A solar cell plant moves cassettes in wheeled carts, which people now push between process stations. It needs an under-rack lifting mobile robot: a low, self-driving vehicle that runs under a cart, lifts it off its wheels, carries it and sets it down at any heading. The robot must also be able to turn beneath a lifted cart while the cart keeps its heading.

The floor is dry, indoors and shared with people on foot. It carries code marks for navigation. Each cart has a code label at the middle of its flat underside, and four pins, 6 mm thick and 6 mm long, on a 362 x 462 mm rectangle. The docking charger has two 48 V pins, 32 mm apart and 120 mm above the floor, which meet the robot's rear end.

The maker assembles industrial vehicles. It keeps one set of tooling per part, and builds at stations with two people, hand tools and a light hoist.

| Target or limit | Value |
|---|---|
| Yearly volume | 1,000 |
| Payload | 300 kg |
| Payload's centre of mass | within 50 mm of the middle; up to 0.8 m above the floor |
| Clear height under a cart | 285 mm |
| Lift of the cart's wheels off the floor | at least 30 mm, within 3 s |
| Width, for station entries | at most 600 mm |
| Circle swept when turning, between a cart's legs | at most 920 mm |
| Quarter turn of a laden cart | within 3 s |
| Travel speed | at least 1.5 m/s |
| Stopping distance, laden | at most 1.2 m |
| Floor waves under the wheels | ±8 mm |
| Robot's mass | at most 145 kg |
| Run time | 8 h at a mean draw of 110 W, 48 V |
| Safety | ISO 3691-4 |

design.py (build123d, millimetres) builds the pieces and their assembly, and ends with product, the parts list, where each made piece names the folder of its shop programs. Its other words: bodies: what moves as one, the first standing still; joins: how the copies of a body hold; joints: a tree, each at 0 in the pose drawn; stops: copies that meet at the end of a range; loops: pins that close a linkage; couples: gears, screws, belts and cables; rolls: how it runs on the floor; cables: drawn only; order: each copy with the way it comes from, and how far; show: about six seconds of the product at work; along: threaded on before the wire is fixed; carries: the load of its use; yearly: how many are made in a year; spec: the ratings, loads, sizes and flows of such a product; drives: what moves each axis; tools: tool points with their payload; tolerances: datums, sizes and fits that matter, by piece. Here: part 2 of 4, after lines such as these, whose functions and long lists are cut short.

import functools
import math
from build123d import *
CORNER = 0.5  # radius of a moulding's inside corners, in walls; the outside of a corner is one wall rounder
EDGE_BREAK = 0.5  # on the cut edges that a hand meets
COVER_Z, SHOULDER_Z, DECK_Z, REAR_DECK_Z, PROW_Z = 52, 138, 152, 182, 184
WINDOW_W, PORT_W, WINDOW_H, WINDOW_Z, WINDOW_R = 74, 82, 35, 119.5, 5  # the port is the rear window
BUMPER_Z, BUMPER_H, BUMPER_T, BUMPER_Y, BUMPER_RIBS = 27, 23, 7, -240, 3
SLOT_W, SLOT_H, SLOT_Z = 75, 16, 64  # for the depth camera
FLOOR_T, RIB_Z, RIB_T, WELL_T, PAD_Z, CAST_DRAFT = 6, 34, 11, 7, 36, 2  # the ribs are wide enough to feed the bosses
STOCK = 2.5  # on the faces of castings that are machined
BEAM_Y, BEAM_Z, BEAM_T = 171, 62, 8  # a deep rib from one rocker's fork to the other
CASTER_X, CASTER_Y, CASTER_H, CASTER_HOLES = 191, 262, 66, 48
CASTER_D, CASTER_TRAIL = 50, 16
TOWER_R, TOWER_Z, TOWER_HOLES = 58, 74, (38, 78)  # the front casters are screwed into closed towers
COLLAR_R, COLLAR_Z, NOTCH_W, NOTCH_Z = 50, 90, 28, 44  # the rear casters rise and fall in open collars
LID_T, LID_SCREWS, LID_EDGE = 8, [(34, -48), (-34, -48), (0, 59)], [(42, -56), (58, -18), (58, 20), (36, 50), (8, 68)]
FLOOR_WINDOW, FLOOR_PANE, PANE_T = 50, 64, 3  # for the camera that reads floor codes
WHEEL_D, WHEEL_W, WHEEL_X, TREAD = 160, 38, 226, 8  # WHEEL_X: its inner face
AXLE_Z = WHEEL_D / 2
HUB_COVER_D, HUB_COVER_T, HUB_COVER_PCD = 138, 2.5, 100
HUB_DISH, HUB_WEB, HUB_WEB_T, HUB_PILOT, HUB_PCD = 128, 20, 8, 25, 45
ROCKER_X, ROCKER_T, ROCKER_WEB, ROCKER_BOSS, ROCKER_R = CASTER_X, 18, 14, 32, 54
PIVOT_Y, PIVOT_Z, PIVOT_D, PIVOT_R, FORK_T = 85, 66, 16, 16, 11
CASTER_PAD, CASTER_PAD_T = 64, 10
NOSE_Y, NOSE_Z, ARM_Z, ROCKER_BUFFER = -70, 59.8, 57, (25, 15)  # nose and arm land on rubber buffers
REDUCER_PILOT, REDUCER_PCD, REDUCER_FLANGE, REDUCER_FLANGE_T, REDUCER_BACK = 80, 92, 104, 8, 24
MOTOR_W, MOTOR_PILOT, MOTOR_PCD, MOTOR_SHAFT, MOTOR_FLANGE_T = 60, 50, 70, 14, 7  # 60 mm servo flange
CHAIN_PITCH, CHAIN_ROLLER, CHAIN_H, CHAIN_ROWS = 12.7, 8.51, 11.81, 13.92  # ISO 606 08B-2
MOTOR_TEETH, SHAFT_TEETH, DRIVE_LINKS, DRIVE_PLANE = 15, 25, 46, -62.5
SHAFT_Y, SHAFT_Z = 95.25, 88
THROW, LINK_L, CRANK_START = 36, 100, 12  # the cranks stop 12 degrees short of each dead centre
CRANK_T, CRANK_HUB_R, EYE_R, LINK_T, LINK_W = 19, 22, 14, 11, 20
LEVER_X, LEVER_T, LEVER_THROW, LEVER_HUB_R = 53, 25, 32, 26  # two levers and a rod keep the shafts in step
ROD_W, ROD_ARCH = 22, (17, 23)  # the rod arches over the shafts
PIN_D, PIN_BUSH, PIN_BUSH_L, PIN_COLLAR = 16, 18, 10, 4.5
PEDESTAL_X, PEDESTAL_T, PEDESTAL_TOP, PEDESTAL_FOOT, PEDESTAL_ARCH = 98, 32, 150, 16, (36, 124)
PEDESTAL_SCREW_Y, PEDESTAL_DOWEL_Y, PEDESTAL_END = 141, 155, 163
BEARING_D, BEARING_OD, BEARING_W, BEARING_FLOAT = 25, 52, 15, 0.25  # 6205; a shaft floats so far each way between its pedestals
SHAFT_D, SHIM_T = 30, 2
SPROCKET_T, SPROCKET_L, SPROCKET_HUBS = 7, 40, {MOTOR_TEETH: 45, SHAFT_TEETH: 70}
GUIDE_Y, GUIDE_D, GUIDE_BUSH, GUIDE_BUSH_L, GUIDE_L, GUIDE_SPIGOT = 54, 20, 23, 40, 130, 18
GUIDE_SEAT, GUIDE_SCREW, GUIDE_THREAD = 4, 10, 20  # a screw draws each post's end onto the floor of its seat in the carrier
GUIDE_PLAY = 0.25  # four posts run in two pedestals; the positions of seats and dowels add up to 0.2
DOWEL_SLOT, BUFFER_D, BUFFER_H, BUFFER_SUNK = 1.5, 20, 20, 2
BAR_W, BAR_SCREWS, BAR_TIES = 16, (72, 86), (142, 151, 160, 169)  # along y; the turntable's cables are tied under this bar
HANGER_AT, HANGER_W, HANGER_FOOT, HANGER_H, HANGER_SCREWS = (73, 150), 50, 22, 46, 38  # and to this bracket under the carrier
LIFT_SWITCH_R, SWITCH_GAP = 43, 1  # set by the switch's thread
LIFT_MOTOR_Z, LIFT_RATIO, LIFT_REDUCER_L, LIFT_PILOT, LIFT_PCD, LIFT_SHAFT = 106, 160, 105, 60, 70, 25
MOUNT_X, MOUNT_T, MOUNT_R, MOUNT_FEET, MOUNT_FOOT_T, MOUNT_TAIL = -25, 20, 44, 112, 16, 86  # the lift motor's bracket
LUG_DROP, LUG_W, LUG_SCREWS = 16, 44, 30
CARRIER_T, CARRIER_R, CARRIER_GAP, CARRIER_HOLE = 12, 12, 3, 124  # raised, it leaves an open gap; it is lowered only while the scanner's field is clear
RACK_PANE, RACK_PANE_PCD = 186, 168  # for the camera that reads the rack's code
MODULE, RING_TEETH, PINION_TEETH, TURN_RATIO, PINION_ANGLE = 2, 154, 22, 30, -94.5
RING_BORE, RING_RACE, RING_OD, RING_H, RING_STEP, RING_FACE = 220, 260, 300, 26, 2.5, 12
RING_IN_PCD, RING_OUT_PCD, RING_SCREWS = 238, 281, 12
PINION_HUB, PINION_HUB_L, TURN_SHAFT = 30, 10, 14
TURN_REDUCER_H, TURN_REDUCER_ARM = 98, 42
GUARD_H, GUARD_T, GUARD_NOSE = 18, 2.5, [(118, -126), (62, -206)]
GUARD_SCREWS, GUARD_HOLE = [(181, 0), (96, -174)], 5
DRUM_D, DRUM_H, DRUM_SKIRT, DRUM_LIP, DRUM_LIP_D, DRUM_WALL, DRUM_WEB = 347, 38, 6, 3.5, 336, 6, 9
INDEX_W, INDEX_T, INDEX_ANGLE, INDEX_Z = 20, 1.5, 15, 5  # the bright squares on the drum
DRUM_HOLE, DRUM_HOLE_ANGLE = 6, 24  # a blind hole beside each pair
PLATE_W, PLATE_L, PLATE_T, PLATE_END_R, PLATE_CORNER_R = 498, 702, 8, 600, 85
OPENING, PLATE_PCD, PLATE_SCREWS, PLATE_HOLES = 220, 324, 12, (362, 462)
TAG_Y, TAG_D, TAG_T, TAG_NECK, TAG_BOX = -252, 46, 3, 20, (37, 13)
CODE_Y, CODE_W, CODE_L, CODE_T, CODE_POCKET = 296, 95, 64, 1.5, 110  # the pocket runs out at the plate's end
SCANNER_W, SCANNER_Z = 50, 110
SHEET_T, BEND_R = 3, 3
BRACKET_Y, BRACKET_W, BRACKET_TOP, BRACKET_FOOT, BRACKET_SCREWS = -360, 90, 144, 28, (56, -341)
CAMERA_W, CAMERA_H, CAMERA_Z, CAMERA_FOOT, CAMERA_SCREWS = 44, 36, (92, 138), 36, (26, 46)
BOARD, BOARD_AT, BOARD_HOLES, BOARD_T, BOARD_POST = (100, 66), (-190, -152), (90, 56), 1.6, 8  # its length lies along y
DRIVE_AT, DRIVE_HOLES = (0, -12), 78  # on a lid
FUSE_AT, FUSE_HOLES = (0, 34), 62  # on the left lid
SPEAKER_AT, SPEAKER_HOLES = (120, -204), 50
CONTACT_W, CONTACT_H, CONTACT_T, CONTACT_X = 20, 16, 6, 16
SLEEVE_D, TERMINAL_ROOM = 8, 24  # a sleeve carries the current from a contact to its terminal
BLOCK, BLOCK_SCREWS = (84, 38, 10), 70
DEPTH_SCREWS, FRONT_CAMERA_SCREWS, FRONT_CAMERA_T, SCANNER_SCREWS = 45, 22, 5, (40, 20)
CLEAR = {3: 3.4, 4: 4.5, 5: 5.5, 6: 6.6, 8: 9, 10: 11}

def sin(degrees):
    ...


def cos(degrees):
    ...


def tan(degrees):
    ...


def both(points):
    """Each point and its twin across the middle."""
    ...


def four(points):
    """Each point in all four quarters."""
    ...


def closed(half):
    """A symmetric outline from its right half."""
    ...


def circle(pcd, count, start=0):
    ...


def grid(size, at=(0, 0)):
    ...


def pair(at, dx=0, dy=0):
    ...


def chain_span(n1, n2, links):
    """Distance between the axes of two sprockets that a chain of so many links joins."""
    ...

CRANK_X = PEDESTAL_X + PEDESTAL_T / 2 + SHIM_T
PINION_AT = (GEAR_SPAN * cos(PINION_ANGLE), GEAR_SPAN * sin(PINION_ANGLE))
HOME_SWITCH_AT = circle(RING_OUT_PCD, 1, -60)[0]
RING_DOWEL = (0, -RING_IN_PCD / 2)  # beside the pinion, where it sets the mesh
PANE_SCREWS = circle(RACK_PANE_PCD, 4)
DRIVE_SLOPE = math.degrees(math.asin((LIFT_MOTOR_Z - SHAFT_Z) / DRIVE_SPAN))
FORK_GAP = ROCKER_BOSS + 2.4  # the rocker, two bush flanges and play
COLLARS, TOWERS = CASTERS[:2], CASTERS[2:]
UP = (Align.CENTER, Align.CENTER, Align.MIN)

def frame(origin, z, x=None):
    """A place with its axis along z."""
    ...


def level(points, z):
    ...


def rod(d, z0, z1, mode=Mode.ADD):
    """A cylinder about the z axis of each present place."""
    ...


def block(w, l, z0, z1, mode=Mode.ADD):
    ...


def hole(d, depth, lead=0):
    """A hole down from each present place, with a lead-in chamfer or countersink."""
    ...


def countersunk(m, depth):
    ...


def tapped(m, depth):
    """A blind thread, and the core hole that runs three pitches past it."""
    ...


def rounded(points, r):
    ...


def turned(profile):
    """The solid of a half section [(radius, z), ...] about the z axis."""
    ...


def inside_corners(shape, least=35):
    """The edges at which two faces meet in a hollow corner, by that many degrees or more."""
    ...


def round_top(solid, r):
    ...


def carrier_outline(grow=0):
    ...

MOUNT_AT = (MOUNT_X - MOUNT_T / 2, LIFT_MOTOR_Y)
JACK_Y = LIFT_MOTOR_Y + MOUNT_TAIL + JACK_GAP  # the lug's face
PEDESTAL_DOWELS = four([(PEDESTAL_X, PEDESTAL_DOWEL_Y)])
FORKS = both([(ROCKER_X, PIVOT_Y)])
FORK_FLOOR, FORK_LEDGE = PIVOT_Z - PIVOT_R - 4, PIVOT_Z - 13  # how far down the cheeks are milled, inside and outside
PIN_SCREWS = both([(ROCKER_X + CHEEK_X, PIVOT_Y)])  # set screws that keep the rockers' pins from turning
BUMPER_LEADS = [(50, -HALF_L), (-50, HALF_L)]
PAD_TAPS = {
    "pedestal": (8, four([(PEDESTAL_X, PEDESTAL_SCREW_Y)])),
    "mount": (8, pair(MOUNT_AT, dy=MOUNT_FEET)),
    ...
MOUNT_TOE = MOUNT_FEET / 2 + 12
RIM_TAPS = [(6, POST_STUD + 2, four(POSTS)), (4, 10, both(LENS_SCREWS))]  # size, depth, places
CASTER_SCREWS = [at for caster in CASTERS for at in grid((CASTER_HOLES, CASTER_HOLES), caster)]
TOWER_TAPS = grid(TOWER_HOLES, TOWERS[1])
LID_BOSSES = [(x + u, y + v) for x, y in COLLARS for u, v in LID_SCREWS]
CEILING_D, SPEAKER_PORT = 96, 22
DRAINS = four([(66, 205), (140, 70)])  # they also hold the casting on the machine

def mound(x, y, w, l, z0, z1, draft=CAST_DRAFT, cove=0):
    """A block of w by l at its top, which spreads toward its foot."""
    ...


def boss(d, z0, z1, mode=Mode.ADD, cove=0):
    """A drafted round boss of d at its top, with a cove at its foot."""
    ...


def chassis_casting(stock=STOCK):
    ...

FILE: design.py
def make_chassis():
    with BuildPart() as p:
        add(chassis_casting(0))
        with Locations(*TOWERS):
            rod(CEILING_D, CASTER_H - 2 * STOCK, CASTER_H, Mode.SUBTRACT)
        with Locations(*FORKS):
            block(FORK_GAP, 50, FORK_FLOOR, PIVOT_Z + 20, Mode.SUBTRACT)
            with Locations(*pair((0, 0), dx=FORK_GAP + 2 * FORK_T + 6)):
                block(6, 50, FORK_LEDGE, PIVOT_Z + 20, Mode.SUBTRACT)
        with Locations((MOUNT_AT[0], JACK_Y - 5)):
            block(MOUNT_T, 10, PAD_Z, BEAM_Z, Mode.SUBTRACT)
        with Locations(*(frame((x, y, PIVOT_Z), (1, 0, 0)) for x, y in FORKS)):
            Cylinder(PIVOT_D / 2, FORK_GAP + 2 * FORK_T + 2, mode=Mode.SUBTRACT)
        through = [*PAD_TAPS.values(), (6, PEDESTAL_DOWELS), (SPEAKER_PORT, [SPEAKER_AT]), (CLEAR[6], DRAINS), (4, TOWER_TAPS)]
        add([Solid.make_cylinder(d / 2, TOWER_Z if places is TOWER_TAPS else PAD_Z, Plane((x, y, 0))) for d, places in through for x, y in places], mode=Mode.SUBTRACT)
        with Locations(*level(PIN_SCREWS, PIVOT_Z + PIVOT_R)):
            hole(5, PIVOT_R)
        for m, depth, places in RIM_TAPS:
            with Locations(*level(places, COVER_Z)):
                tapped(m, depth)
        with Locations(*level(LID_BOSSES, COLLAR_Z)):
            tapped(5, 14)
        with Locations(*level(CASTER_SCREWS[8:], TOWER_Z)):
            countersunk(6, TOWER_Z - CASTER_H)
        with Locations(*(frame((x, y, BUMPER_Z + BUMPER_H / 2), (0, y, 0)) for x, y in BUMPER_LEADS)):
            hole(6, 14)
        chamfer(p.edges().group_by(Axis.Z)[0], EDGE_BREAK)  # the underside, by which the robot is handled
    return p.part


LID_TAPS = pair(DRIVE_AT, dx=DRIVE_HOLES) + pair(FUSE_AT, dx=FUSE_HOLES)


def lid_outline():
    return rounded(closed(LID_EDGE), 8)


def make_drive_lid():
    """Shuts a rear caster's collar, and leads a servo drive's heat into the chassis.."""
    with BuildPart() as p:
        extrude(lid_outline(), LID_T, dir=(0, 0, 1))
        for d, places in ((CLEAR[5], LID_SCREWS), (4, LID_TAPS)):
            with Locations(*level(places, LID_T)):
                hole(d, LID_T)
    return p.part


def make_floor_window():
    with BuildPart() as p:
        with BuildSketch():
            Circle(FLOOR_PANE / 2)
        extrude(amount=PANE_T)
    return p.part


def make_caster_plate():
    with BuildPart() as p:
        with BuildSketch(Plane.XY.offset(CASTER_H - 6)):
            RectangleRounded(CASTER_HOLES + 14, CASTER_HOLES + 14, 7)
            with Locations(*grid((CASTER_HOLES, CASTER_HOLES))):
                Circle(3, mode=Mode.SUBTRACT)
        extrude(amount=6)
        rod(50, CASTER_H - 11, CASTER_H - 6)
        rod(20.1, CASTER_H - 11, CASTER_H - 2, Mode.SUBTRACT)
    return p.part


def make_caster_fork():
    with BuildPart() as p:
        with BuildSketch(Plane.YZ):
            Polygon((-20, CASTER_D + 2), (CASTER_TRAIL - 9, CASTER_D / 2 - 6), (CASTER_TRAIL + 9, CASTER_D / 2 - 6), (23, CASTER_D + 2), align=None)
            with Locations((CASTER_TRAIL, CASTER_D / 2)):
                Circle(11)
                Circle(5.05, mode=Mode.SUBTRACT)
        extrude(amount=4, both=True)
        rod(50, CASTER_D + 1.5, CASTER_H - 11.05)
        rod(20, CASTER_H - 12, CASTER_H - 2.05)
    return p.part


def make_caster_wheel():
    with BuildPart() as p:
        rod(CASTER_D, -21, 21)
        fillet(p.edges().filter_by(GeomType.CIRCLE), 3)
        rod(CASTER_D + 1, -4.2, 4.2, Mode.SUBTRACT)
        rod(10, -5, 5)
    return p.part


# ---------------------------------------------------------------- wheel drives

PIVOT_AT = (PIVOT_Y, PIVOT_Z - AXLE_Z)
SEAT_Y, PAD_TOP = CASTER_H - AXLE_Z, CASTER_H + CASTER_PAD_T - AXLE_Z  # the two faces of the caster's pad
PAD_START, PAD_END = CASTER_Y - CASTER_PAD / 2, CASTER_Y + CASTER_PAD / 2
PAD_SCREWS = [(x, PAD_TOP, z) for x, z in grid((CASTER_HOLES, CASTER_HOLES), (CASTER_Y, 0))]


def drafted(face, half, draft=CAST_DRAFT):
    """A cast slab that narrows both ways from its parting plane."""
    return extrude(face, half, both=True, taper=draft, mode=Mode.PRIVATE)


def rocker_casting(stock=STOCK):
    """x along the robot, y up from the axle."""
    reach, low, high = ROCKER_BUFFER[0] / 2 + 3, CASTER_H - STOCK, CASTER_H + CASTER_PAD_T + STOCK
    under = [(NOSE_Y - reach, NOSE_Z), (-45, NOSE_Z), (40, 48), (PIVOT_Y, PIVOT_Z - PIVOT_R + 1), (BEAM_Y - reach, ARM_Z), (BEAM_Y + reach, ARM_Z), (PAD_START - 6, low + 0.5), (PAD_START + 6, low + 0.5)]
    over = [(PAD_START + 6, high - 0.5), (BEAM_Y + 30, high + 1), (PIVOT_Y, PIVOT_Z + 30), (30, 114), (-30, 110), (NOSE_Y - reach, NOSE_Z + 12)]
    flare = [(PAD_START - 16, 0), (PAD_START, CASTER_PAD / 2), (PAD_END + 1.4, CASTER_PAD / 2), (PAD_END + STOCK, 0), (PAD_END + 1.4, -CASTER_PAD / 2), (PAD_START, -CASTER_PAD / 2)]
    with BuildPart() as p:
        extrude(Plane.XZ * Face(Wire.make_polygon(flare)), ROCKER_R, both=True)
        add(drafted(Pos(CASTER_Y, -AXLE_Z) * Face(Wire.make_polygon(closed([(CASTER_PAD, low), (CASTER_PAD, high)]))), CASTER_PAD / 2), mode=Mode.INTERSECT)
        add(drafted(Pos(0, -AXLE_Z) * rounded(under + over, 2), ROCKER_WEB / 2))
        add(drafted(Face(Wire.make_circle(ROCKER_R)), ROCKER_T / 2 + stock))
        add(drafted(Pos(*PIVOT_AT) * Face(Wire.make_circle(PIVOT_R)), ROCKER_BOSS / 2 + stock))
        add(drafted(Face(Wire.make_circle(REDUCER_PILOT / 2 - STOCK - 0.5)), ROCKER_T, -CAST_DRAFT), mode=Mode.SUBTRACT)
    return p.part


def make_rocker():
    """The same on both sides.."""
    with BuildPart() as p:
        add(rocker_casting(0))
        for way in (1, -1):
            with Locations(frame((0, 0, way * ROCKER_T / 2), (0, 0, way))):
                hole(REDUCER_PILOT, ROCKER_T, 0.5)
            with Locations(frame((*PIVOT_AT, way * ROCKER_BOSS / 2), (0, 0, way))):
                hole(PIN_BUSH, ROCKER_BOSS, 0.5)
        with Locations(*level(circle(REDUCER_PCD, 6, 30), ROCKER_T / 2)):
            hole(5, ROCKER_T)
        with Locations(frame((CASTER_Y, PAD_TOP, 0), (0, 1, 0)), frame((CASTER_Y, SEAT_Y, 0), (0, -1, 0))):
            block(CASTER_PAD + 4, CASTER_PAD + 4, 0, 2 * STOCK, Mode.SUBTRACT)
        with Locations(*(frame(place, (0, 1, 0)) for place in PAD_SCREWS)):
            countersunk(6, CASTER_PAD_T)
        split(bisect_by=Plane.YZ.offset(PAD_END), keep=Keep.BOTTOM)  # where the gate is milled off
    return p.part


def make_rocker_bush():
    with BuildPart() as p:
        add(turned([(8, 1), (8, -11), (PIN_BUSH / 2, -11), (PIN_BUSH / 2, 0), (12, 0), (12, 1)]))
    return p.part


def grooved(r, groove_r, z, width, end):
    """The end of a shaft's half section, with a DIN 471 groove at z and a chamfer."""
    return [(r, z), (groove_r, z), (groove_r, z + width), (r, z + width), (r, end - 0.6), (r - 0.6, end), (0, end)]


PIVOT_GRIP = FORK_GAP + 2 * FORK_T
RUNNING_PIN = PIN_D - 0.03
ROCKER_PIN = [(0, -4), (10.5, -4), (11, -3.5), (11, 0), (RUNNING_PIN / 2, 0), *grooved(RUNNING_PIN / 2, 7.6, PIVOT_GRIP + 0.3, 1.1, PIVOT_GRIP + 4.5)]


def make_rocker_pin():
    with BuildPart() as p:
        add(turned(ROCKER_PIN))
    return p.part


def circlip(groove, t, lug):
    """DIN 471, sprung into its groove."""
    with BuildPart() as p:
        with BuildSketch():
            Circle(groove / 2 + 0.6 * lug)
            with Locations((0, -groove / 2 - 0.3 * lug)):
                RectangleRounded(3 * lug, 1.3 * lug, 1)
            Circle(groove / 2, mode=Mode.SUBTRACT)
            Rectangle(lug, groove, align=(Align.CENTER, Align.MAX), mode=Mode.SUBTRACT)
            with Locations(*pair((0, -groove / 2 - 0.45 * lug), dx=2 * lug)):
                Circle(0.85, mode=Mode.SUBTRACT)
        extrude(amount=t)
    return p.part


def ring(inside, outside, height):
    with BuildPart() as p:
        rod(outside, 0, height)
        rod(inside, 0, height, Mode.SUBTRACT)
    return p.part


def socket(af, top, depth):
    extrude(Pos(0, 0, top) * Face(Wire.make_polygon(circle(af / cos(30), 6))), depth, dir=(0, 0, -1), mode=Mode.SUBTRACT)


HUB_R = WHEEL_D / 2 - TREAD
COVER_SEAT = WHEEL_W - HUB_COVER_T
DISH_R, RECESS_R, RECESS_Z = HUB_DISH / 2, HUB_COVER_D / 2 + 0.4, COVER_SEAT - 0.5  # the cover lies in the recess
# The hub's half section in stretches, each from a face, with its edges broken
HUB_RIM = [(HUB_R - EDGE_BREAK, 0), (HUB_R, EDGE_BREAK), (HUB_R, WHEEL_W - EDGE_BREAK), (HUB_R - EDGE_BREAK, WHEEL_W)]
HUB_RECESS = [(RECESS_R + EDGE_BREAK, WHEEL_W), (RECESS_R, WHEEL_W - EDGE_BREAK), (RECESS_R, RECESS_Z)]
HUB_OUTER_DISH = [(DISH_R + EDGE_BREAK, RECESS_Z), (DISH_R, RECESS_Z - EDGE_BREAK), (DISH_R, HUB_WEB + HUB_WEB_T)]
HUB_INNER_DISH = [(DISH_R + EDGE_BREAK, 0), (DISH_R, EDGE_BREAK), (DISH_R, HUB_WEB), (HUB_PILOT / 2 + 0.5, HUB_WEB), (HUB_PILOT / 2, HUB_WEB + 0.5)]
HUB = [*HUB_RIM, *HUB_RECESS, *HUB_OUTER_DISH, (HUB_PILOT / 2, HUB_WEB + HUB_WEB_T), *HUB_INNER_DISH[::-1]]


TYRE_GROOVES, TYRE_GROOVE, TYRE_PEGS, TYRE_PEG = (8, WHEEL_W - 12), (4, 1.5), 12, (6, 3)  # widths and depths
PEG_PLACES = [frame((x, y, WHEEL_W / 2), (x, y, 0), (0, 0, 1)) for x, y in circle(2 * HUB_R, TYRE_PEGS)]


def tyre_keys():
    """The tread flows into two grooves of the rim, which hold it sideways, and into a row of holes, which drive it.."""
    (w, depth), (d, length) = TYRE_GROOVE, TYRE_PEG
    grooves = [turned([(HUB_R - depth, z), (HUB_R + 1, z), (HUB_R + 1, z + w), (HUB_R - depth, z + w)]) for z in TYRE_GROOVES]
    return grooves + [place * turned([(0, 1), (d / 2, 1), (d / 2, -length), (0, -length - d / 2 / tan(59))]) for place in PEG_PLACES]


def make_wheel_hub():
    with BuildPart() as p:
        add(turned(HUB))
        add(tyre_keys(), mode=Mode.SUBTRACT)
        with Locations((0, 0, HUB_WEB + HUB_WEB_T)):
            with Locations(*circle(HUB_PCD, 6)):
                hole(CLEAR[6], HUB_WEB_T)
            with Locations(*circle(HUB_COVER_PCD, 3)):
                hole(4, HUB_WEB_T)
    return p.part


def make_tyre():
    with BuildPart() as p:
        with BuildSketch(Plane.XZ) as section:
            with BuildLine():  # crowned, so that it turns on the spot without scrubbing
                Polyline((WHEEL_D / 2 - 1, WHEEL_W), *HUB_RIM[::-1], (WHEEL_D / 2 - 1, 0))
                ThreePointArc((WHEEL_D / 2 - 1, 0), (WHEEL_D / 2, WHEEL_W / 2), (WHEEL_D / 2 - 1, WHEEL_W))
            make_face()
            fillet(section.vertices().group_by(Axis.X)[-1], 2.5)
        revolve(axis=Axis.Z)
        add(tyre_keys())
    return p.part


def make_hub_cover():
    web = HUB_WEB + HUB_WEB_T
    with BuildPart() as p:
        rod(HUB_COVER_D, COVER_SEAT, WHEEL_W)
        with Locations(*level(circle(HUB_COVER_PCD, 3), web)):
            Cone(6, 6.3, COVER_SEAT - web, align=UP)
            with Locations((0, 0, HUB_COVER_T)):
                Cone(4.1, 4.4, COVER_SEAT - web, align=UP, mode=Mode.SUBTRACT)
                hole(CLEAR[4], HUB_COVER_T)
    return p.part


MOTOR_HOLES = circle(MOTOR_PCD, 4, 45)
PLUG_Z, PLUG_H = -23, 8


def motor_case(length):
    """Servo with brake and encoder: its flange lies on z = 0, and its plug stands toward +y."""
    with BuildPart() as p:
        block(MOTOR_W, MOTOR_W, -length, 0)
        chamfer(p.edges().filter_by(Axis.Z), 4)  # under 80 across the corners: it passes through a rocker
        with Locations(*circle(MOTOR_PCD + 6, 4, 45)):
            block(15, 15, -length, -MOTOR_FLANGE_T, Mode.SUBTRACT)
        for z in (-length + 20, -length + 48):  # seams of the encoder's cap and the brake
            add(Pos(0, 0, z) * (Solid.make_box(70, 70, 1, Plane((-35, -35, 0))) - Solid.make_box(58, 58, 1, Plane((-29, -29, 0)))), mode=Mode.SUBTRACT)
        rod(MOTOR_PILOT, 0, 3)
        with Locations((0, MOTOR_W / 2 + PLUG_H / 2)):
            block(20, PLUG_H, PLUG_Z - 10, PLUG_Z + 10)
        with Locations(*MOTOR_HOLES):
            hole(CLEAR[4], MOTOR_FLANGE_T)
        rod(MOTOR_SHAFT + 0.1, 12 - length, 3, Mode.SUBTRACT)
        rod(33, 52 - length, -14, Mode.SUBTRACT)
    return p.part


def key_on(d, w, z0, z1, rise=2.1):
    """The key that a motor's or reducer's shaft comes with, toward +x."""
    extrude(Plane((0, 0, (z0 + z1) / 2), x_dir=(0, 0, 1), z_dir=(1, 0, 0)) * slot(z1 - z0, w - 0.03), d / 2 + rise, dir=(1, 0, 0))


def slot(length, width):
    with BuildSketch() as outline:
        SlotOverall(length, width)
    return outline.sketch.face()


def keyway(w, top, z0, z1):
    with Locations((top / 2, 0)):
        block(top, w, z0, z1, Mode.SUBTRACT)


def motor_rotor(length):
    with BuildPart() as p:
        rod(MOTOR_SHAFT, 12.1 - length, 30)
        rod(32, 52.1 - length, -14.1)
        key_on(MOTOR_SHAFT, 5, 8, 28)
    return p.part


def motor_seat(depth):
    """Takes a 60 mm servo at each present place; the motor's shaft points to -z."""
    hole(MOTOR_PILOT, 4)
    hole(26.1, depth)
    with Locations(*MOTOR_HOLES):
        hole(4, 11)


def reducer_input(length):
    """Sun shaft of a reducer, in the motor's coordinates."""
    with BuildPart() as p:
        rod(26, 5, length)
        rod(MOTOR_SHAFT, 0, 30, Mode.SUBTRACT)
        keyway(5, 9.3, 0, 30)
    return p.part


HUB_FACE = WHEEL_X + HUB_WEB - ROCKER_X - ROCKER_T / 2


def make_wheel_reducer():
    with BuildPart() as p:
        add(turned([(0, -REDUCER_BACK), (REDUCER_PILOT / 2 - 0.01, -REDUCER_BACK), (REDUCER_PILOT / 2 - 0.01, 0), (REDUCER_FLANGE / 2, 0), (REDUCER_FLANGE / 2, REDUCER_FLANGE_T), (38, REDUCER_FLANGE_T), (38, HUB_FACE - 4), (30.05, HUB_FACE - 4), (30.05, 12), (0, 12)]))
        with Locations(*level(circle(REDUCER_PCD, 6, 30), REDUCER_FLANGE_T)):
            hole(CLEAR[5], REDUCER_FLANGE_T)
        with Locations(frame((0, 0, -REDUCER_BACK), (0, 0, -1))):
            motor_seat(40)
    return p.part


def make_wheel_flange():
    with BuildPart() as p:
        rod(60, 12.05, HUB_FACE)
        rod(HUB_PILOT - 0.02, HUB_FACE, HUB_FACE + 5)
        with Locations(*level(circle(HUB_PCD, 6), HUB_FACE)):
            hole(6, 14)
    return p.part


# ---------------------------------------------------------------- lift

SWITCH_HOLES = [(LIFT_SWITCH_R * sin(CRANK_START) - SHAFT_Y, SHAFT_Z + s * LIFT_SWITCH_R * cos(CRANK_START)) for s in (-1, 1)]  # the left pedestal has the switches
BEARING_SHOULDER, GUIDE_CLEAR, DOWEL_ROOM = 45, GUIDE_D + 1, 13


def pedestal_casting(stock=STOCK):
    """x along the robot, y up from the floor."""
    w, top = PEDESTAL_ARCH
    reach, foot_top = SHAFT_Y + BEARING_OD / 2 + 9, PAD_Z + PEDESTAL_FOOT
    half = [(w - 10, top), (w, top - 10), (w, PAD_Z - STOCK), (PEDESTAL_END, PAD_Z - STOCK), (PEDESTAL_END, foot_top + 1.5), (reach, foot_top + 1.5), (reach, SHAFT_Z + 18), (SHAFT_Y - 3, PEDESTAL_TOP + STOCK)]
    with BuildPart() as p:
        add(drafted(rounded(closed(half), 3), PEDESTAL_T / 2 + STOCK))
        split(bisect_by=Plane.XY.offset(-PEDESTAL_T / 2), keep=Keep.TOP)  # only the outer face is machined
        for x in (SHAFT_Y, -SHAFT_Y):
            add(drafted(Pos(x, SHAFT_Z) * Face(Wire.make_circle(BEARING_SHOULDER / 2 - STOCK - 0.5)), PEDESTAL_T, -CAST_DRAFT), mode=Mode.SUBTRACT)
        if not stock:
            split(bisect_by=Plane.XZ.offset(-PAD_Z), keep=Keep.BOTTOM)
            split(bisect_by=Plane.XZ.offset(-PEDESTAL_TOP), keep=Keep.TOP)
            split(bisect_by=Plane.XY.offset(PEDESTAL_T / 2), keep=Keep.BOTTOM)
    return p.part


def from_above(points, y):
    return [frame((x, y, 0), (0, 1, 0)) for x in points]


def make_pedestal():
    """Bridges a wheel motor, and carries both crank shafts and two guide posts.."""
    foot_top = PAD_Z + PEDESTAL_FOOT
    with BuildPart() as p:
        add(pedestal_casting(0))
        with Locations(*level(both([(SHAFT_Y, SHAFT_Z)]), PEDESTAL_T / 2)):
            hole(BEARING_OD, BEARING_W + BEARING_FLOAT, 0.5)
            hole(BEARING_SHOULDER, PEDESTAL_T)
        with Locations(*level(SWITCH_HOLES, PEDESTAL_T / 2)):
            hole(8, PEDESTAL_T)
        with Locations(*from_above((GUIDE_Y, -GUIDE_Y), PEDESTAL_TOP)):
            hole(GUIDE_BUSH, GUIDE_BUSH_L, 0.5)
            hole(GUIDE_CLEAR, PEDESTAL_TOP)
        with Locations(*from_above([0], PEDESTAL_TOP - BUFFER_SUNK)):
            rod(BUFFER_D + 1, 0, BUFFER_SUNK, Mode.SUBTRACT)
            tapped(6, 12)
        with Locations(*from_above([-y for y in BAR_SCREWS], PEDESTAL_TOP)):
            tapped(5, 11)
        with Locations(*from_above((PEDESTAL_SCREW_Y, -PEDESTAL_SCREW_Y), foot_top)):
            rod(16, 0, 3, Mode.SUBTRACT)
            hole(CLEAR[8], PEDESTAL_FOOT)
        with Locations(*from_above((PEDESTAL_DOWEL_Y, -PEDESTAL_DOWEL_Y), foot_top + 2)):
            hole(6, PEDESTAL_FOOT + 2)
        with BuildSketch(Plane.XZ.offset(-PAD_Z)):  # the second dowel only clocks it
            with Locations((PEDESTAL_DOWEL_Y, 0)):
                SlotCenterToCenter(DOWEL_SLOT, 6)
        extrude(amount=-DOWEL_ROOM, mode=Mode.SUBTRACT)
    return p.part


SHAFT_SHOULDER = PEDESTAL_X + PEDESTAL_T / 2 - BEARING_W
SHAFT_END = CRANK_X + CRANK_T + 3.5
HALF_SHAFT = [(SHAFT_D / 2 - 0.01, SHAFT_SHOULDER - 0.6), (SHAFT_D / 2 - 0.61, SHAFT_SHOULDER), (BEARING_D / 2 + 0.005, SHAFT_SHOULDER), (BEARING_D / 2 + 0.005, CRANK_X - SHIM_T), (BEARING_D / 2 - 0.01, CRANK_X - SHIM_T + 0.5), *grooved(BEARING_D / 2 - 0.01, 11.95, CRANK_X + CRANK_T + 0.1, 1.3, SHAFT_END)]
KEY_W, KEY_H, KEY_DEPTH = 8, 7, 4  # DIN 6885
SPROCKET_FACE = (CHAIN_ROWS + SPROCKET_T) / 2  # from the chain's middle to a sprocket's toothed end
KEYS = {"sprocket": (DRIVE_PLANE - SPROCKET_FACE + SPROCKET_L / 2, SHAFT_D, SPROCKET_L), "lever": (LEVER_X + LEVER_T / 2, SHAFT_D, LEVER_T)}  # middle, shaft, length
KEYS |= {side: (s * (CRANK_X + CRANK_T / 2), BEARING_D, 18) for side, s in (("right", 1), ("left", -1))}
KEY_ROOM = 3.3  # a hub's keyway


def make_crank_shaft():
    with BuildPart() as p:
        add(turned([(r, -z) for r, z in HALF_SHAFT[::-1]] + HALF_SHAFT))
        for z, d, length in KEYS.values():
            extrude(Plane((d / 2 - KEY_DEPTH, 0, z), x_dir=(0, 0, 1), z_dir=(1, 0, 0)) * slot(length, KEY_W), 2 * KEY_DEPTH, dir=(1, 0, 0), mode=Mode.SUBTRACT)
    return p.part


def key(length):
    with BuildPart() as p:
        extrude(slot(length, KEY_W), KEY_H)
    return p.part


def crank_outline(hub_r=CRANK_HUB_R, throw=THROW, eye_r=EYE_R + 1):
    a = math.degrees(math.acos((hub_r - eye_r) / throw))
    with BuildSketch() as outline:
        with BuildLine():
            hub = CenterArc((0, 0), hub_r, a, 360 - 2 * a)
            eye = CenterArc((throw, 0), eye_r, -a, 2 * a)
            Line(hub @ 1, eye @ 0)
            Line(eye @ 1, hub @ 0)
        make_face()
    return outline.sketch.face()


def make_crank():
    with BuildPart() as p:
        with BuildSketch():
            add(crank_outline())
            Circle(BEARING_D / 2, mode=Mode.SUBTRACT)
            with Locations((THROW, 0)):
                Circle(PIN_D / 2, mode=Mode.SUBTRACT)
        extrude(amount=CRANK_T)
        keyway(KEY_W, BEARING_D / 2 + KEY_ROOM, 0, CRANK_T)
    return p.part


def lever_outline():
    return Rot(0, 0, 90) * crank_outline(LEVER_HUB_R, LEVER_THROW, EYE_R)


LEVER_SCREW = frame((LEVER_HUB_R, 0, LEVER_T / 2), (1, 0, 0))


def make_sync_lever():
    """Its eye stands a quarter turn from its keyway, and so from the cranks.."""
    with BuildPart() as p:
        with BuildSketch():
            add(lever_outline())
            Circle(SHAFT_D / 2, mode=Mode.SUBTRACT)
            with Locations((0, LEVER_THROW)):
                Circle(PIN_D / 2, mode=Mode.SUBTRACT)
        extrude(amount=LEVER_T)
        keyway(KEY_W, SHAFT_D / 2 + KEY_ROOM, 0, LEVER_T)
        with Locations(LEVER_SCREW):
            hole(6, LEVER_HUB_R)
    return p.part


PIN_GROOVE = PIN_COLLAR + LINK_T + 0.4
LINK_PIN = [(0, 1 - CRANK_T), (PIN_D / 2 - 0.5, 1 - CRANK_T), (PIN_D / 2 + 0.015, 2 - CRANK_T), (PIN_D / 2 + 0.015, 0), (11, 0), (11, PIN_COLLAR), (RUNNING_PIN / 2, PIN_COLLAR), *grooved(RUNNING_PIN / 2, 7.6, PIN_GROOVE, 1.1, PIN_GROOVE + 3.1)]


def make_link_pin():
    """Pressed into a loose crank, lever or lug, 0.03 tight.."""
    with BuildPart() as p:
        add(turned(LINK_PIN))
    return p.part


def link_outline():
    with BuildSketch() as outline:
        with Locations((LINK_L / 2, 0)):
            Rectangle(LINK_L, LINK_W)
        with Locations((0, 0), (LINK_L, 0)):
            Circle(EYE_R)
        fillet(outline.vertices().filter_by(lambda v: abs(abs(v.Y) - LINK_W / 2) < 0.01), 12)
    return outline.sketch.face()


def make_link():
    with BuildPart() as p:
        with BuildSketch():
            add(link_outline())
            with Locations((0, 0), (LINK_L, 0)):
                Circle(PIN_BUSH / 2, mode=Mode.SUBTRACT)
        extrude(amount=LINK_T)
    return p.part


ROD_EYES = [(0, 0), (2 * SHAFT_Y, 0)]


def rod_outline():
    (run, rise), (start, end) = ROD_ARCH, ROD_EYES
    with BuildSketch() as outline:
        with BuildLine():
            FilletPolyline(start, (run, rise), (end[0] - run, rise), end, radius=ROD_W)
            offset(amount=ROD_W / 2)
        make_face()
        with Locations(*ROD_EYES):
            Circle(EYE_R)
        on_eye = lambda v: abs(math.hypot(min(v.X, end[0] - v.X), v.Y) - EYE_R) < 0.01 and abs(v.Y) > 0.1
        fillet(outline.vertices().filter_by(on_eye), 12)
    return outline.sketch.face()


def make_coupling_rod():
    with BuildPart() as p:
        with BuildSketch():
            add(rod_outline())
            with Locations(*ROD_EYES):
                Circle(PIN_BUSH / 2, mode=Mode.SUBTRACT)
        extrude(amount=LINK_T)
    return p.part


def lug_outline(top=LUG_DROP):
    return rounded(closed([(9, -EYE_R - 1), (LUG_W / 2, -2), (LUG_W / 2, top + 3)]), 2) & Face(Wire.make_polygon(closed([(LUG_W, -LUG_W), (LUG_W, top)])))


def make_lug():
    """Hangs under the carrier and takes a link's upper pin.."""
    with BuildPart() as p:
        extrude(lug_outline(), CRANK_T, dir=(0, 0, 1))
        rod(PIN_D, 0, CRANK_T, Mode.SUBTRACT)
        with Locations(*(frame((x, LUG_DROP, CRANK_T / 2), (0, 1, 0)) for x in (LUG_SCREWS / 2, -LUG_SCREWS / 2))):
            tapped(6, 11)
    return p.part


GUIDE_POST = [(0, -GUIDE_L), (GUIDE_D / 2 - 1, -GUIDE_L), ((GUIDE_D - GUIDE_PLAY) / 2, 2 - GUIDE_L), ((GUIDE_D - GUIDE_PLAY) / 2, -0.5), (GUIDE_SPIGOT / 2 + 0.015, -0.5), (GUIDE_SPIGOT / 2 + 0.015, GUIDE_SEAT - 1), (GUIDE_SPIGOT / 2 - 0.3, GUIDE_SEAT), (0, GUIDE_SEAT)]


def make_guide_post():
    """Its shoulder stands clear of the carrier, so that its end bears.."""
    with BuildPart() as p:
        add(turned(GUIDE_POST))
        with Locations((0, 0, GUIDE_SEAT)):
            tapped(GUIDE_SCREW, GUIDE_THREAD)
    return p.part


GUIDES = four([(PEDESTAL_X, GUIDE_Y)])
LUG_HOLES = four([(CRANK_X + CRANK_T / 2, SHAFT_Y + s * LUG_SCREWS / 2) for s in (1, -1)])
HANGER_TAPS = pair((HANGER_AT[0], HANGER_AT[1] - HANGER_FOOT / 2 - 2), dx=HANGER_SCREWS)
TURN_HOLES = [(PINION_AT[0] + x, PINION_AT[1] + y) for x, y in MOTOR_HOLES]


def make_carrier():
    with BuildPart() as p:
        extrude(carrier_outline(), CARRIER_T, dir=(0, 0, 1))
        with Locations((0, 0, CARRIER_T)):
            hole(CARRIER_HOLE, CARRIER_T)
            for d, places in ((MOTOR_PILOT, [PINION_AT]), (8, circle(RING_IN_PCD, RING_SCREWS, 15) + [HOME_SWITCH_AT]), (6, [RING_DOWEL]), (5, HANGER_TAPS), (4, both(GUARD_SCREWS) + PANE_SCREWS)):
                with Locations(*places):
                    hole(d, CARRIER_T)
            for m, places in ((GUIDE_SCREW, GUIDES), (6, LUG_HOLES), (5, TURN_HOLES)):
                with Locations(*places):
                    countersunk(m, CARRIER_T)
        with Locations(*GUIDES):
            rod(GUIDE_SPIGOT, 0, GUIDE_SEAT, Mode.SUBTRACT)
    return p.part


def make_rack_window():
    """Keeps dirt and fingers out of the chain.."""
    with BuildPart() as p:
        with BuildSketch():
            Circle(RACK_PANE / 2)
            with Locations(*PANE_SCREWS):
                Circle(GUARD_HOLE / 2, mode=Mode.SUBTRACT)
        extrude(amount=PANE_T)
    return p.part


MOUNT_FOOT = PAD_Z - LIFT_MOTOR_Z
MOUNT_HOLES = circle(LIFT_PCD, 4, 45)
MOUNT_SLOT = 6  # the jack bolt moves the bracket this far, to tension the chain
MOUNT_BORE, MOUNT_SEAT, MOUNT_SUNK = 50, 5, 6.5  # the sprocket's hub turns in the bore, and the chain passes the screws' heads
JACK_SEAT, JACK_THREAD = frame((MOUNT_TAIL, MOUNT_FOOT + MOUNT_FOOT_T / 2, MOUNT_T / 2), (1, 0, 0)), 14


def mount_outline(bottom=MOUNT_FOOT):
    top, waist = MOUNT_FOOT + MOUNT_FOOT_T, MOUNT_R - 2
    with BuildSketch() as outline:
        with BuildLine():
            ThreePointArc((MOUNT_R, 0), (0, MOUNT_R), (-MOUNT_R, 0))
            Polyline((-MOUNT_R, 0), (-waist, top), (-MOUNT_TOE, top), (-MOUNT_TOE, bottom), (MOUNT_TAIL, bottom), (MOUNT_TAIL, top), (waist, top), (MOUNT_R, 0))
        make_face()
    return outline.sketch.face()


def make_motor_mount():
    with BuildPart() as p:
        extrude(mount_outline(), MOUNT_T, dir=(0, 0, 1))
        with Locations((0, 0, MOUNT_T)):
            hole(LIFT_PILOT, MOUNT_SEAT)
            hole(MOUNT_BORE, MOUNT_T)
        with Locations(*MOUNT_HOLES):
            rod(CLEAR[6], 0, MOUNT_T, Mode.SUBTRACT)
            rod(11, 0, MOUNT_SUNK, Mode.SUBTRACT)
        with BuildSketch(Plane.XZ.offset(-MOUNT_FOOT)):
            with Locations(*pair((0, MOUNT_T / 2), dx=MOUNT_FEET)):
                SlotCenterToCenter(MOUNT_SLOT, CLEAR[8])
        extrude(amount=-MOUNT_FOOT_T, mode=Mode.SUBTRACT)
        with Locations(JACK_SEAT):
            tapped(8, JACK_THREAD)
    return p.part


def make_lift_reducer():
    with BuildPart() as p:
        rod(80, 25 - LIFT_REDUCER_L, 0)
        block(MOTOR_W, MOTOR_W, -LIFT_REDUCER_L, 25 - LIFT_REDUCER_L)
        rod(LIFT_PILOT - 0.02, 0, 3)
        rod(30.1, -10, 3, Mode.SUBTRACT)
        rod(56.1, 36 - LIFT_REDUCER_L, -10, Mode.SUBTRACT)
        with Locations(*MOUNT_HOLES):
            hole(6, 13)
        with Locations(frame((0, 0, -LIFT_REDUCER_L), (0, 0, -1))):
            motor_seat(40)
    return p.part


LIFT_SHAFT_END = MOUNT_X - DRIVE_PLANE + SPROCKET_FACE  # the sprocket's end; the shaft stops 0.5 short, so that the end screw clamps

def make_lift_output():
    with BuildPart() as p:
        rod(56, 36.05 - LIFT_REDUCER_L, -10.05)
        rod(30, -11, LIFT_SHAFT_END - SPROCKET_L)
        rod(LIFT_SHAFT, 0, LIFT_SHAFT_END - 0.5)
        key_on(LIFT_SHAFT, KEY_W, LIFT_SHAFT_END - SPROCKET_L + 1.5, LIFT_SHAFT_END - 2.5, KEY_H - KEY_DEPTH)
        with Locations((0, 0, LIFT_SHAFT_END - 0.5)):
            hole(10, 22)  # DIN 332
    return p.part


def set_screw_seats(on_key, on_shaft):
    """The places of a sprocket's two set screws, at those radii."""
    return [frame((on_key, 0, SPROCKET_L / 2), (1, 0, 0)), frame((0, on_shaft, SPROCKET_L / 2), (0, 1, 0))]


def sprocket(teeth, bore, set_screws=False):
    """08B-2, with a gap and the keyway toward +x and its hub toward +z."""
    r, seat, hub = CHAIN_PITCH / 2 / sin(180 / teeth), 0.51 * CHAIN_ROLLER, SPROCKET_HUBS[teeth]
    with BuildSketch() as gap:
        with BuildLine():
            ThreePointArc((r - seat * cos(62), seat * sin(62)), (r - seat, 0), (r - seat * cos(62), -seat * sin(62)))
            Polyline((r - seat * cos(62), -seat * sin(62)), (r + 3.2, -6.6), (r + 3.2, 6.6), (r - seat * cos(62), seat * sin(62)))
        make_face()
    with BuildPart() as p:
        with BuildSketch(Plane.XY.offset(CHAIN_ROWS / 2), Plane.XY.offset(-CHAIN_ROWS / 2)):
            Circle(r + 2.6)
            with PolarLocations(0, teeth):
                add(gap.sketch, mode=Mode.SUBTRACT)
        extrude(amount=SPROCKET_T / 2, both=True)
        rod(hub, -SPROCKET_FACE, SPROCKET_L - SPROCKET_FACE)
        rod(bore, -SPROCKET_L, SPROCKET_L, Mode.SUBTRACT)
        keyway(KEY_W, bore / 2 + KEY_ROOM, -SPROCKET_L, SPROCKET_L)
        if set_screws:
            with Locations(*set_screw_seats(hub / 2, hub / 2)):
                hole(6, hub / 2)
    return p.part


def chain_path(n1, n2, links, gap):
    """The pins of a chain whose first sprocket has a gap at that angle, and the angle of a gap of the second."""
    span = chain_span(n1, n2, links)
    r1, r2 = (CHAIN_PITCH / 2 / sin(180 / n) for n in (n1, n2))
    a = math.degrees(math.asin((r1 - r2) / span))
    run, wrap, shift = span * cos(a) / CHAIN_PITCH, n2 * (0.5 - a / 180), (90 - a - gap) * n1 / 360 % 1
    pins = []
    for s in (k + shift for k in range(links)):
        if s < run:
            pins.append((r1 * sin(a) + s * CHAIN_PITCH * cos(a), r1 * cos(a) - s * CHAIN_PITCH * sin(a)))
        elif s < run + wrap:
            pins.append((span + r2 * sin(t := a + (s - run) * 360 / n2), r2 * cos(t)))
        elif s < 2 * run + wrap:
            pins.append((span + r2 * sin(a) - (t := (s - run - wrap) * CHAIN_PITCH) * cos(a), -r2 * cos(a) - t * sin(a)))
        else:
            pins.append((r1 * sin(t := a - (s - 2 * run - wrap) * 360 / n1), -r1 * cos(t)))
    return pins, 90 - a - (shift - run) * 360 / n2


def chain(pins):
    links = [Location(((x0 + x1) / 2, (y0 + y1) / 2), math.degrees(math.atan2(y1 - y0, x1 - x0))) for (x0, y0), (x1, y1) in zip(pins, pins[1:] + pins[:1])]
    row = CHAIN_ROWS / 2
    half_pin = [(2.2, row - 4.5), (CHAIN_ROLLER / 2, row - 4.5), (CHAIN_ROLLER / 2, row + 4.5), (2.2, row + 4.5), (2.2, row + 8.5), (0, row + 8.5)]
    inner, outer = [(s * row + side * 4.78, 1.75) for s in (1, -1) for side in (1, -1)], [(0, CHAIN_ROWS - 11.4), (row + 6.48, 1.55), (-row - 6.48, 1.55)]  # middle and thickness of the plates
    with BuildPart() as p:
        for places, plates, h in ((links[::2], inner, CHAIN_H), (links[1::2], outer, CHAIN_H - 1)):
            for z, t in plates:
                with BuildSketch(Plane.XY.offset(z - t / 2)):
                    with Locations(*places):
                        SlotCenterToCenter(CHAIN_PITCH, h)
                extrude(amount=t)
        with Locations(*pins):
            add(turned([(r, -z) for r, z in half_pin[::-1]] + half_pin))
    return p.part


CRANK_ANGLE, DRIVE_ANGLE = 270 - CRANK_START, 180 - DRIVE_SLOPE  # from +y toward +z
DRIVE_PINS, MOTOR_GAP = chain_path(SHAFT_TEETH, MOTOR_TEETH, DRIVE_LINKS, CRANK_ANGLE - DRIVE_ANGLE)


def make_proximity_switch():
    """M8 x 1, with its sensing face at z = 0."""
    with BuildPart() as p:
        rod(8, -38, 0)
        rod(5, -41, -38)
    return p.part


def buffer(d, height):
    """Rubber, with an M6 stud."""
    with BuildPart() as p:
        rod(d, 0, height)
        rod(6, -10, 0)
    return p.part


BAR_ENDS = (GUIDE_Y + GUIDE_D / 2 + 2, BAR_TIES[-1] + 5)  # it ends clear of the guide post


def make_cable_bar():
    with BuildPart() as p:
        with BuildSketch():
            add(rounded(closed([(BAR_W / 2, y) for y in BAR_ENDS]), 4))
            for d, places in ((CLEAR[5], BAR_SCREWS), (4, BAR_TIES)):
                with Locations(*((0, y) for y in places)):
                    Circle(d / 2, mode=Mode.SUBTRACT)
        extrude(amount=SHEET_T)
    return p.part


# ---------------------------------------------------------------- turntable


def gear(teeth, backlash=0.08):
    """Involute outline, 20 degrees, with a tooth toward +x."""
    pitch = MODULE * teeth / 2
    base, root, tip = pitch * cos(20), pitch - 1.25 * MODULE, pitch + MODULE
    involute = lambda r: math.sqrt(max(r * r / base**2 - 1, 0)) - math.acos(min(base / r, 1))
    half = lambda r: math.degrees((math.pi * MODULE / 2 - backlash) / (2 * pitch) + involute(pitch) - involute(r))
    low, edges = max(base, root), []
    for k in range(teeth):
        at = lambda r, s, turn=0: Vector(r * cos(a := 360 * (k + turn) / teeth + s * half(r)), r * sin(a))
        for s in (-1, 1):
            edges.append(Edge.make_three_point_arc(at(low, s), at((low + tip) / 2, s), at(tip, s)))
            if low > root:
                edges.append(Edge.make_line(at(root, s), at(low, s)))
        edges += [Edge.make_line(at(tip, -1), at(tip, 1)), Edge.make_line(at(root, 1), at(root, -1, 1))]
    return Face(Wire(edges))


def make_inner_ring():
    with BuildPart() as p:
        rod(RING_RACE - 0.6, 0, RING_H)
        with Locations((0, 0, (RING_H + RING_STEP) / 2)):
            Torus(RING_RACE / 2, 4.75)  # the row of balls
        rod(RING_BORE, 0, RING_H, Mode.SUBTRACT)
        with Locations(*level(circle(RING_IN_PCD, RING_SCREWS, 15), RING_H)):
            hole(14, 11)
            hole(CLEAR[8], RING_H)
        with Locations((*RING_DOWEL, RING_H)):
            hole(6.02, RING_H)
    return p.part


def make_outer_ring():
    with BuildPart() as p:
        extrude(gear(RING_TEETH).moved(Location((0, 0, RING_STEP), PINION_ANGLE + 180 / RING_TEETH)), RING_FACE, dir=(0, 0, 1))
        rod(RING_OD - 0.05, RING_STEP, RING_STEP + RING_H)
        rod(RING_RACE + 0.6, 0, RING_STEP + RING_H, Mode.SUBTRACT)
        with Locations((0, 0, (RING_H + RING_STEP) / 2)):
            Torus(RING_RACE / 2, 4.8, mode=Mode.SUBTRACT)
        with Locations(*level(circle(RING_OUT_PCD, RING_SCREWS, 15), RING_STEP + RING_H)):
            hole(8, 15)
        with Locations(HOME_SWITCH_AT):
            rod(10, 0, RING_STEP + 4, Mode.SUBTRACT)  # the home switch sees this
    return p.part


PINION_FACE, PINION_SEAT = RING_FACE + 1, 4


def make_pinion():
    with BuildPart() as p:
        extrude(Pos(0, 0, PINION_HUB_L) * gear(PINION_TEETH), PINION_FACE, dir=(0, 0, 1))
        rod(PINION_HUB, 0, PINION_HUB_L)
        rod(TURN_SHAFT, 0, PINION_HUB_L + PINION_FACE, Mode.SUBTRACT)
        keyway(5, TURN_SHAFT / 2 + 2.3, 0, PINION_HUB_L + PINION_FACE)
        with Locations(frame((PINION_HUB / 2, 0, PINION_HUB_L / 2), (1, 0, 0))):
            hole(4, PINION_HUB / 2)
    return p.part


TURN_AXIS_Z = MOTOR_W / 2 - TURN_REDUCER_H


def make_turn_reducer():
    with BuildPart() as p:
        block(MOTOR_W, MOTOR_W, -12, 0)
        rod(58, TURN_AXIS_Z, -12)
        with Locations(((TURN_REDUCER_ARM - MOTOR_W / 2) / 2, 0)):
            block(TURN_REDUCER_ARM + MOTOR_W / 2, MOTOR_W, -TURN_REDUCER_H, MOTOR_W - TURN_REDUCER_H)
        rod(MOTOR_PILOT - 0.02, 0, 3)
        rod(17.1, 10 - TURN_REDUCER_H, 3, Mode.SUBTRACT)
        rod(44.1, -36, -14, Mode.SUBTRACT)
        with Locations(*MOTOR_HOLES):
            hole(5, 12)
        with Locations(frame((TURN_REDUCER_ARM, 0, TURN_AXIS_Z), (1, 0, 0))):
            motor_seat(36)
    return p.part


def make_turn_output():
    with BuildPart() as p:
        rod(17, 10.05 - TURN_REDUCER_H, PINION_SEAT)
        rod(44, -35.95, -14.05)
        rod(TURN_SHAFT - 0.02, 0, PINION_SEAT + 22.5)
        key_on(TURN_SHAFT, 5, PINION_SEAT + 1, PINION_SEAT + 21)
    return p.part


@functools.cache
def guard_form(inset):
    """A ring round the teeth, with a nose over the pinion."""
    with BuildSketch() as outline:
        Circle(DRUM_D / 2)
        Polygon(*closed([(GUARD_NOSE[0][0] - 20, GUARD_NOSE[0][1] + 30), *GUARD_NOSE])[::-1], align=None)
        fillet(outline.vertices().filter_by(lambda v: v.Y < GUARD_NOSE[1][1] + 1), 20)
    edge = outline.sketch.face().outer_wire()
    rows = [Pos(0, 0, z) * edge.offset_2d(-inset - (z + 1.01) * tan(1.5), kind=Kind.INTERSECTION) for z in (-bool(inset), GUARD_H - inset)]
    return round_top(Solid.make_loft(rows, ruled=True), (CORNER + 1) * GUARD_T - inset)


def make_gear_guard():
    with BuildPart() as p:
        with BuildSketch():
            for x, y in both(GUARD_SCREWS):
                SlotCenterPoint((0.95 * x, 0.95 * y), (x, y), 12)
        extrude(amount=GUARD_T)
        add(guard_form(0))
        fillet(inside_corners(p.part).filter_by(lambda edge: edge.center().Z < 2 * GUARD_T), CORNER * GUARD_T)  # the ears' roots
        add(guard_form(GUARD_T), mode=Mode.SUBTRACT)
        rod(RING_OD + 6, 0, GUARD_H, Mode.SUBTRACT)
        with Locations(*level(both(GUARD_SCREWS), GUARD_T)):
            hole(GUARD_HOLE, GUARD_T)
    return p.part


DRUM_DRAFT, DRUM_SEAT = 1.5, 2
DRUM_DRAINS = circle(RING_OUT_PCD, 4)  # they also hold the casting on the machine
INDEX_PLACES = [Rot(0, 0, a) * frame((DRUM_D / 2 - (INDEX_Z + STOCK) * tan(DRUM_DRAFT), 0, INDEX_Z), (cos(DRUM_DRAFT), 0, sin(DRUM_DRAFT))) for a in (90 + INDEX_ANGLE, 90 - INDEX_ANGLE, INDEX_ANGLE - 90, -INDEX_ANGLE - 90)]

DRUM_HOLES = [Rot(0, 0, a - DRUM_HOLE_ANGLE - 90 - INDEX_ANGLE) * INDEX_PLACES[0] for a in (90, -90)]


def drum_casting(stock=STOCK):
    """Parted level with the stock on its seat."""
    r, bore, top, lip, d = DRUM_D / 2, OPENING / 2, DRUM_H + stock, -DRUM_SKIRT - DRUM_LIP, tan(DRUM_DRAFT)
    pilot = RING_OD / 2 - stock
    section = [(pilot, -stock), (pilot + 0.3 * bool(stock), lip), (DRUM_LIP_D / 2 - 0.2, lip), (DRUM_LIP_D / 2, -DRUM_SKIRT), (r - 0.1, -DRUM_SKIRT), (r, -STOCK), (r - (top + STOCK) * d, top), (r - DRUM_WALL - 1, top), (r - DRUM_WALL - 2, DRUM_WEB + 3), (r - DRUM_WALL - 5, DRUM_WEB)]
    section += [(bore + DRUM_WALL + 4, DRUM_WEB), (bore + DRUM_WALL + 1, DRUM_WEB + 3), (bore + DRUM_WALL, top), (bore + (top - DRUM_H) * d, top), (bore - (DRUM_H + stock) * d, -stock)]
    with BuildPart() as p:
        add(turned(section))
        with Locations(*circle(PLATE_PCD, PLATE_SCREWS)):
            boss(16, DRUM_WEB - 1, top)
        with PolarLocations(PLATE_PCD / 2 + 3.5, PLATE_SCREWS):  # each is tied to the wall
            add(mound(0, 0, 7, 16, DRUM_WEB - 1, top))
    return p.part


def make_drum():
    with BuildPart() as p:
        add(drum_casting(0))
        with Locations(*level(circle(PLATE_PCD, PLATE_SCREWS), DRUM_H)):
            tapped(8, 20)
        with Locations(*level(circle(RING_OUT_PCD, RING_SCREWS, 15), DRUM_WEB)):
            hole(16, DRUM_SEAT)
            hole(CLEAR[8], DRUM_WEB)
        with Locations(*level(DRUM_DRAINS, DRUM_WEB)):
            hole(CLEAR[6], DRUM_WEB)
        with Locations(*INDEX_PLACES):
            tapped(3, 8)
        with Locations(*DRUM_HOLES):
            hole(DRUM_HOLE, DRUM_HOLE)
    return p.part


def make_index_plate():
    with BuildPart() as p:
        with BuildSketch():
            RectangleRounded(INDEX_W, INDEX_W, 2)
            Circle(CLEAR[3] / 2, mode=Mode.SUBTRACT)
        extrude(amount=INDEX_T)
    return p.part


def make_code_plate():
    with BuildPart() as p:
        with BuildSketch():
            RectangleRounded(CODE_W, CODE_L, 6)
        extrude(amount=CODE_T)
    return p.part


def make_tag():
    with BuildPart() as p:
        rod(TAG_D, 0, TAG_T - 0.2)
        rod(TAG_NECK, TAG_T - PLATE_T - 10, 0)
    return p.part


def make_tag_housing():
    with BuildPart() as p:
        with BuildSketch():
            RectangleRounded(TAG_BOX[0], TAG_BOX[0], 3)
        extrude(amount=-TAG_BOX[1])
        hole(TAG_NECK, 11)
    return p.part


# ---------------------------------------------------------------- electrics


def angle(width, length, height):
    """A bent bracket: its foot lies on z = 0 toward +y, its back stands behind y = 0."""
    with BuildPart() as p:
        with BuildSketch(Plane.YZ) as section:
            Polygon((-SHEET_T, 0), (length, 0), (length, SHEET_T), (0, SHEET_T), (0, height), (-SHEET_T, height), align=None)
            fillet(section.vertices().sort_by_distance((-SHEET_T, 0, 0))[0], BEND_R + SHEET_T)
            fillet(section.vertices().sort_by_distance((0, SHEET_T, 0))[0], BEND_R)
        extrude(amount=width / 2, both=True)
        fillet(p.edges().filter_by(Axis.Y).group_by(Axis.Z)[-1] + p.edges().filter_by(Axis.Z).group_by(Axis.Y)[-1], 4)
    return p.part


SCANNER_HOLES = grid(SCANNER_SCREWS, (0, SCANNER_Z + 18))
FRONT_CAMERA_HOLES = pair((0, WINDOW_Z), FRONT_CAMERA_SCREWS, FRONT_CAMERA_SCREWS)
CAMERA_HOLES = [at for z in CAMERA_Z for at in pair((0, z), dx=CAMERA_SCREWS[0])]
END_FOOT = pair((0, BRACKET_SCREWS[1] - BRACKET_Y), dx=BRACKET_SCREWS[0])
# Width, foot, top; the foot's holes; the back's holes by size, with heights from the floor
BRACKETS = {
    "scanner": (BRACKET_W, BRACKET_FOOT, BRACKET_TOP, END_FOOT, {CLEAR[3]: SCANNER_HOLES + pair((0, SLOT_Z), dx=DEPTH_SCREWS), 10: [(0, SLOT_Z), (0, 94)]}, {3: FRONT_CAMERA_HOLES}),
    "charge": (BRACKET_W, BRACKET_FOOT, BRACKET_TOP, END_FOOT, {TERMINAL_ROOM: pair((0, WINDOW_Z), dx=2 * CONTACT_X)}, {4: pair((0, WINDOW_Z), dx=BLOCK_SCREWS)}),
    "camera": (CAMERA_W, CAMERA_FOOT, CAMERA_Z[1] + 12, pair((0, CAMERA_FOOT - CAMERA_SCREWS[1] + CAMERA_W / 2 + SHEET_T + 6), dx=CAMERA_SCREWS[0]), {CLEAR[4]: CAMERA_HOLES}, {}),
    "cable": (HANGER_W, HANGER_FOOT, PAD_Z + HANGER_H, [(x - HANGER_AT[0], HANGER_AT[1] - y) for x, y in HANGER_TAPS], {4: [(x, PAD_Z + HANGER_H - 12) for x in (-13, -4, 4, 13)]}, {}),
}


def bracket(kind):
    width, length, top, foot_holes, holes, threads = BRACKETS[kind]
    with BuildPart() as p:
        add(angle(width, length, top - PAD_Z))
        with Locations(*level(foot_holes, SHEET_T)):
            hole(CLEAR[5], SHEET_T)
        for d, places in (*holes.items(), *threads.items()):
            with Locations(*(frame((x, 0, z - PAD_Z), (0, 1, 0)) for x, z in places)):
                hole(d, SHEET_T)
    return p.part


def make_scanner_bracket():
    return bracket("scanner")


def make_charge_bracket():
    return bracket("charge")


def make_camera_bracket():
    return bracket("camera")


def make_cable_bracket():
    return bracket("cable")


CONTACT_SUNK = CONTACT_T - 1


def make_charge_block():
    with BuildPart() as p:
        with BuildSketch():
            RectangleRounded(*BLOCK[:2], 4)
        extrude(amount=BLOCK[2])
        with BuildSketch(Plane.XY.offset(BLOCK[2])):
            with Locations(*pair((0, 0), dx=2 * CONTACT_X)):
                RectangleRounded(CONTACT_W + 0.4, CONTACT_H + 0.4, 3.2)
        extrude(amount=-CONTACT_SUNK, mode=Mode.SUBTRACT)
        with Locations((0, 0, BLOCK[2])):
            with Locations(*pair((0, 0), dx=2 * CONTACT_X)):
                hole(SLEEVE_D + 0.2, BLOCK[2])
            with Locations(*pair((0, 0), dx=BLOCK_SCREWS)):
                hole(8, 5)
                hole(CLEAR[4], BLOCK[2])
    return p.part


def make_charge_contact():
    with BuildPart() as p:
        with BuildSketch():
            RectangleRounded(CONTACT_W, CONTACT_H, 3)
            Circle(2, mode=Mode.SUBTRACT)
        extrude(amount=CONTACT_T)
    return p.part


def make_ring_terminal():
    with BuildPart() as p:
        rod(10, 0, 1)
        with Locations((0, -6)):
            block(4.5, 4.5, 0, 12)
        rod(4.3, 0, 1, Mode.SUBTRACT)
    return p.part


# Plugs of the stop board: their middles.
BOARD_PLUGS = {
    "left light": (-32, -26), "right light": (-17, -26), "left projector": (-4, -26), "right projector": (5, -26), "safety": (27, -25),
    "control": (-30, 26), "computer": (-12, 26), "supply": (3, 24), "contactor": (27, 24),
}


def make_stop_board():
    with BuildPart() as p:
        with BuildSketch():
            RectangleRounded(*BOARD, 3)
            with Locations(*grid(BOARD_HOLES)):
                Circle(1.6, mode=Mode.SUBTRACT)
        extrude(amount=BOARD_T)
    return p.part


def lid(points, z):
    return [frame((x, y, z), (0, 0, 1)) for x, y in points]


def wall(points, y):
    return [frame((x, y, z), (0, y, 0)) for x, z in points]


def named(names, places):
    return dict(zip(names.split(", "), places, strict=True))


# Bought cases: width, length, height; their ears' holes
COMPUTER_OFF = 23
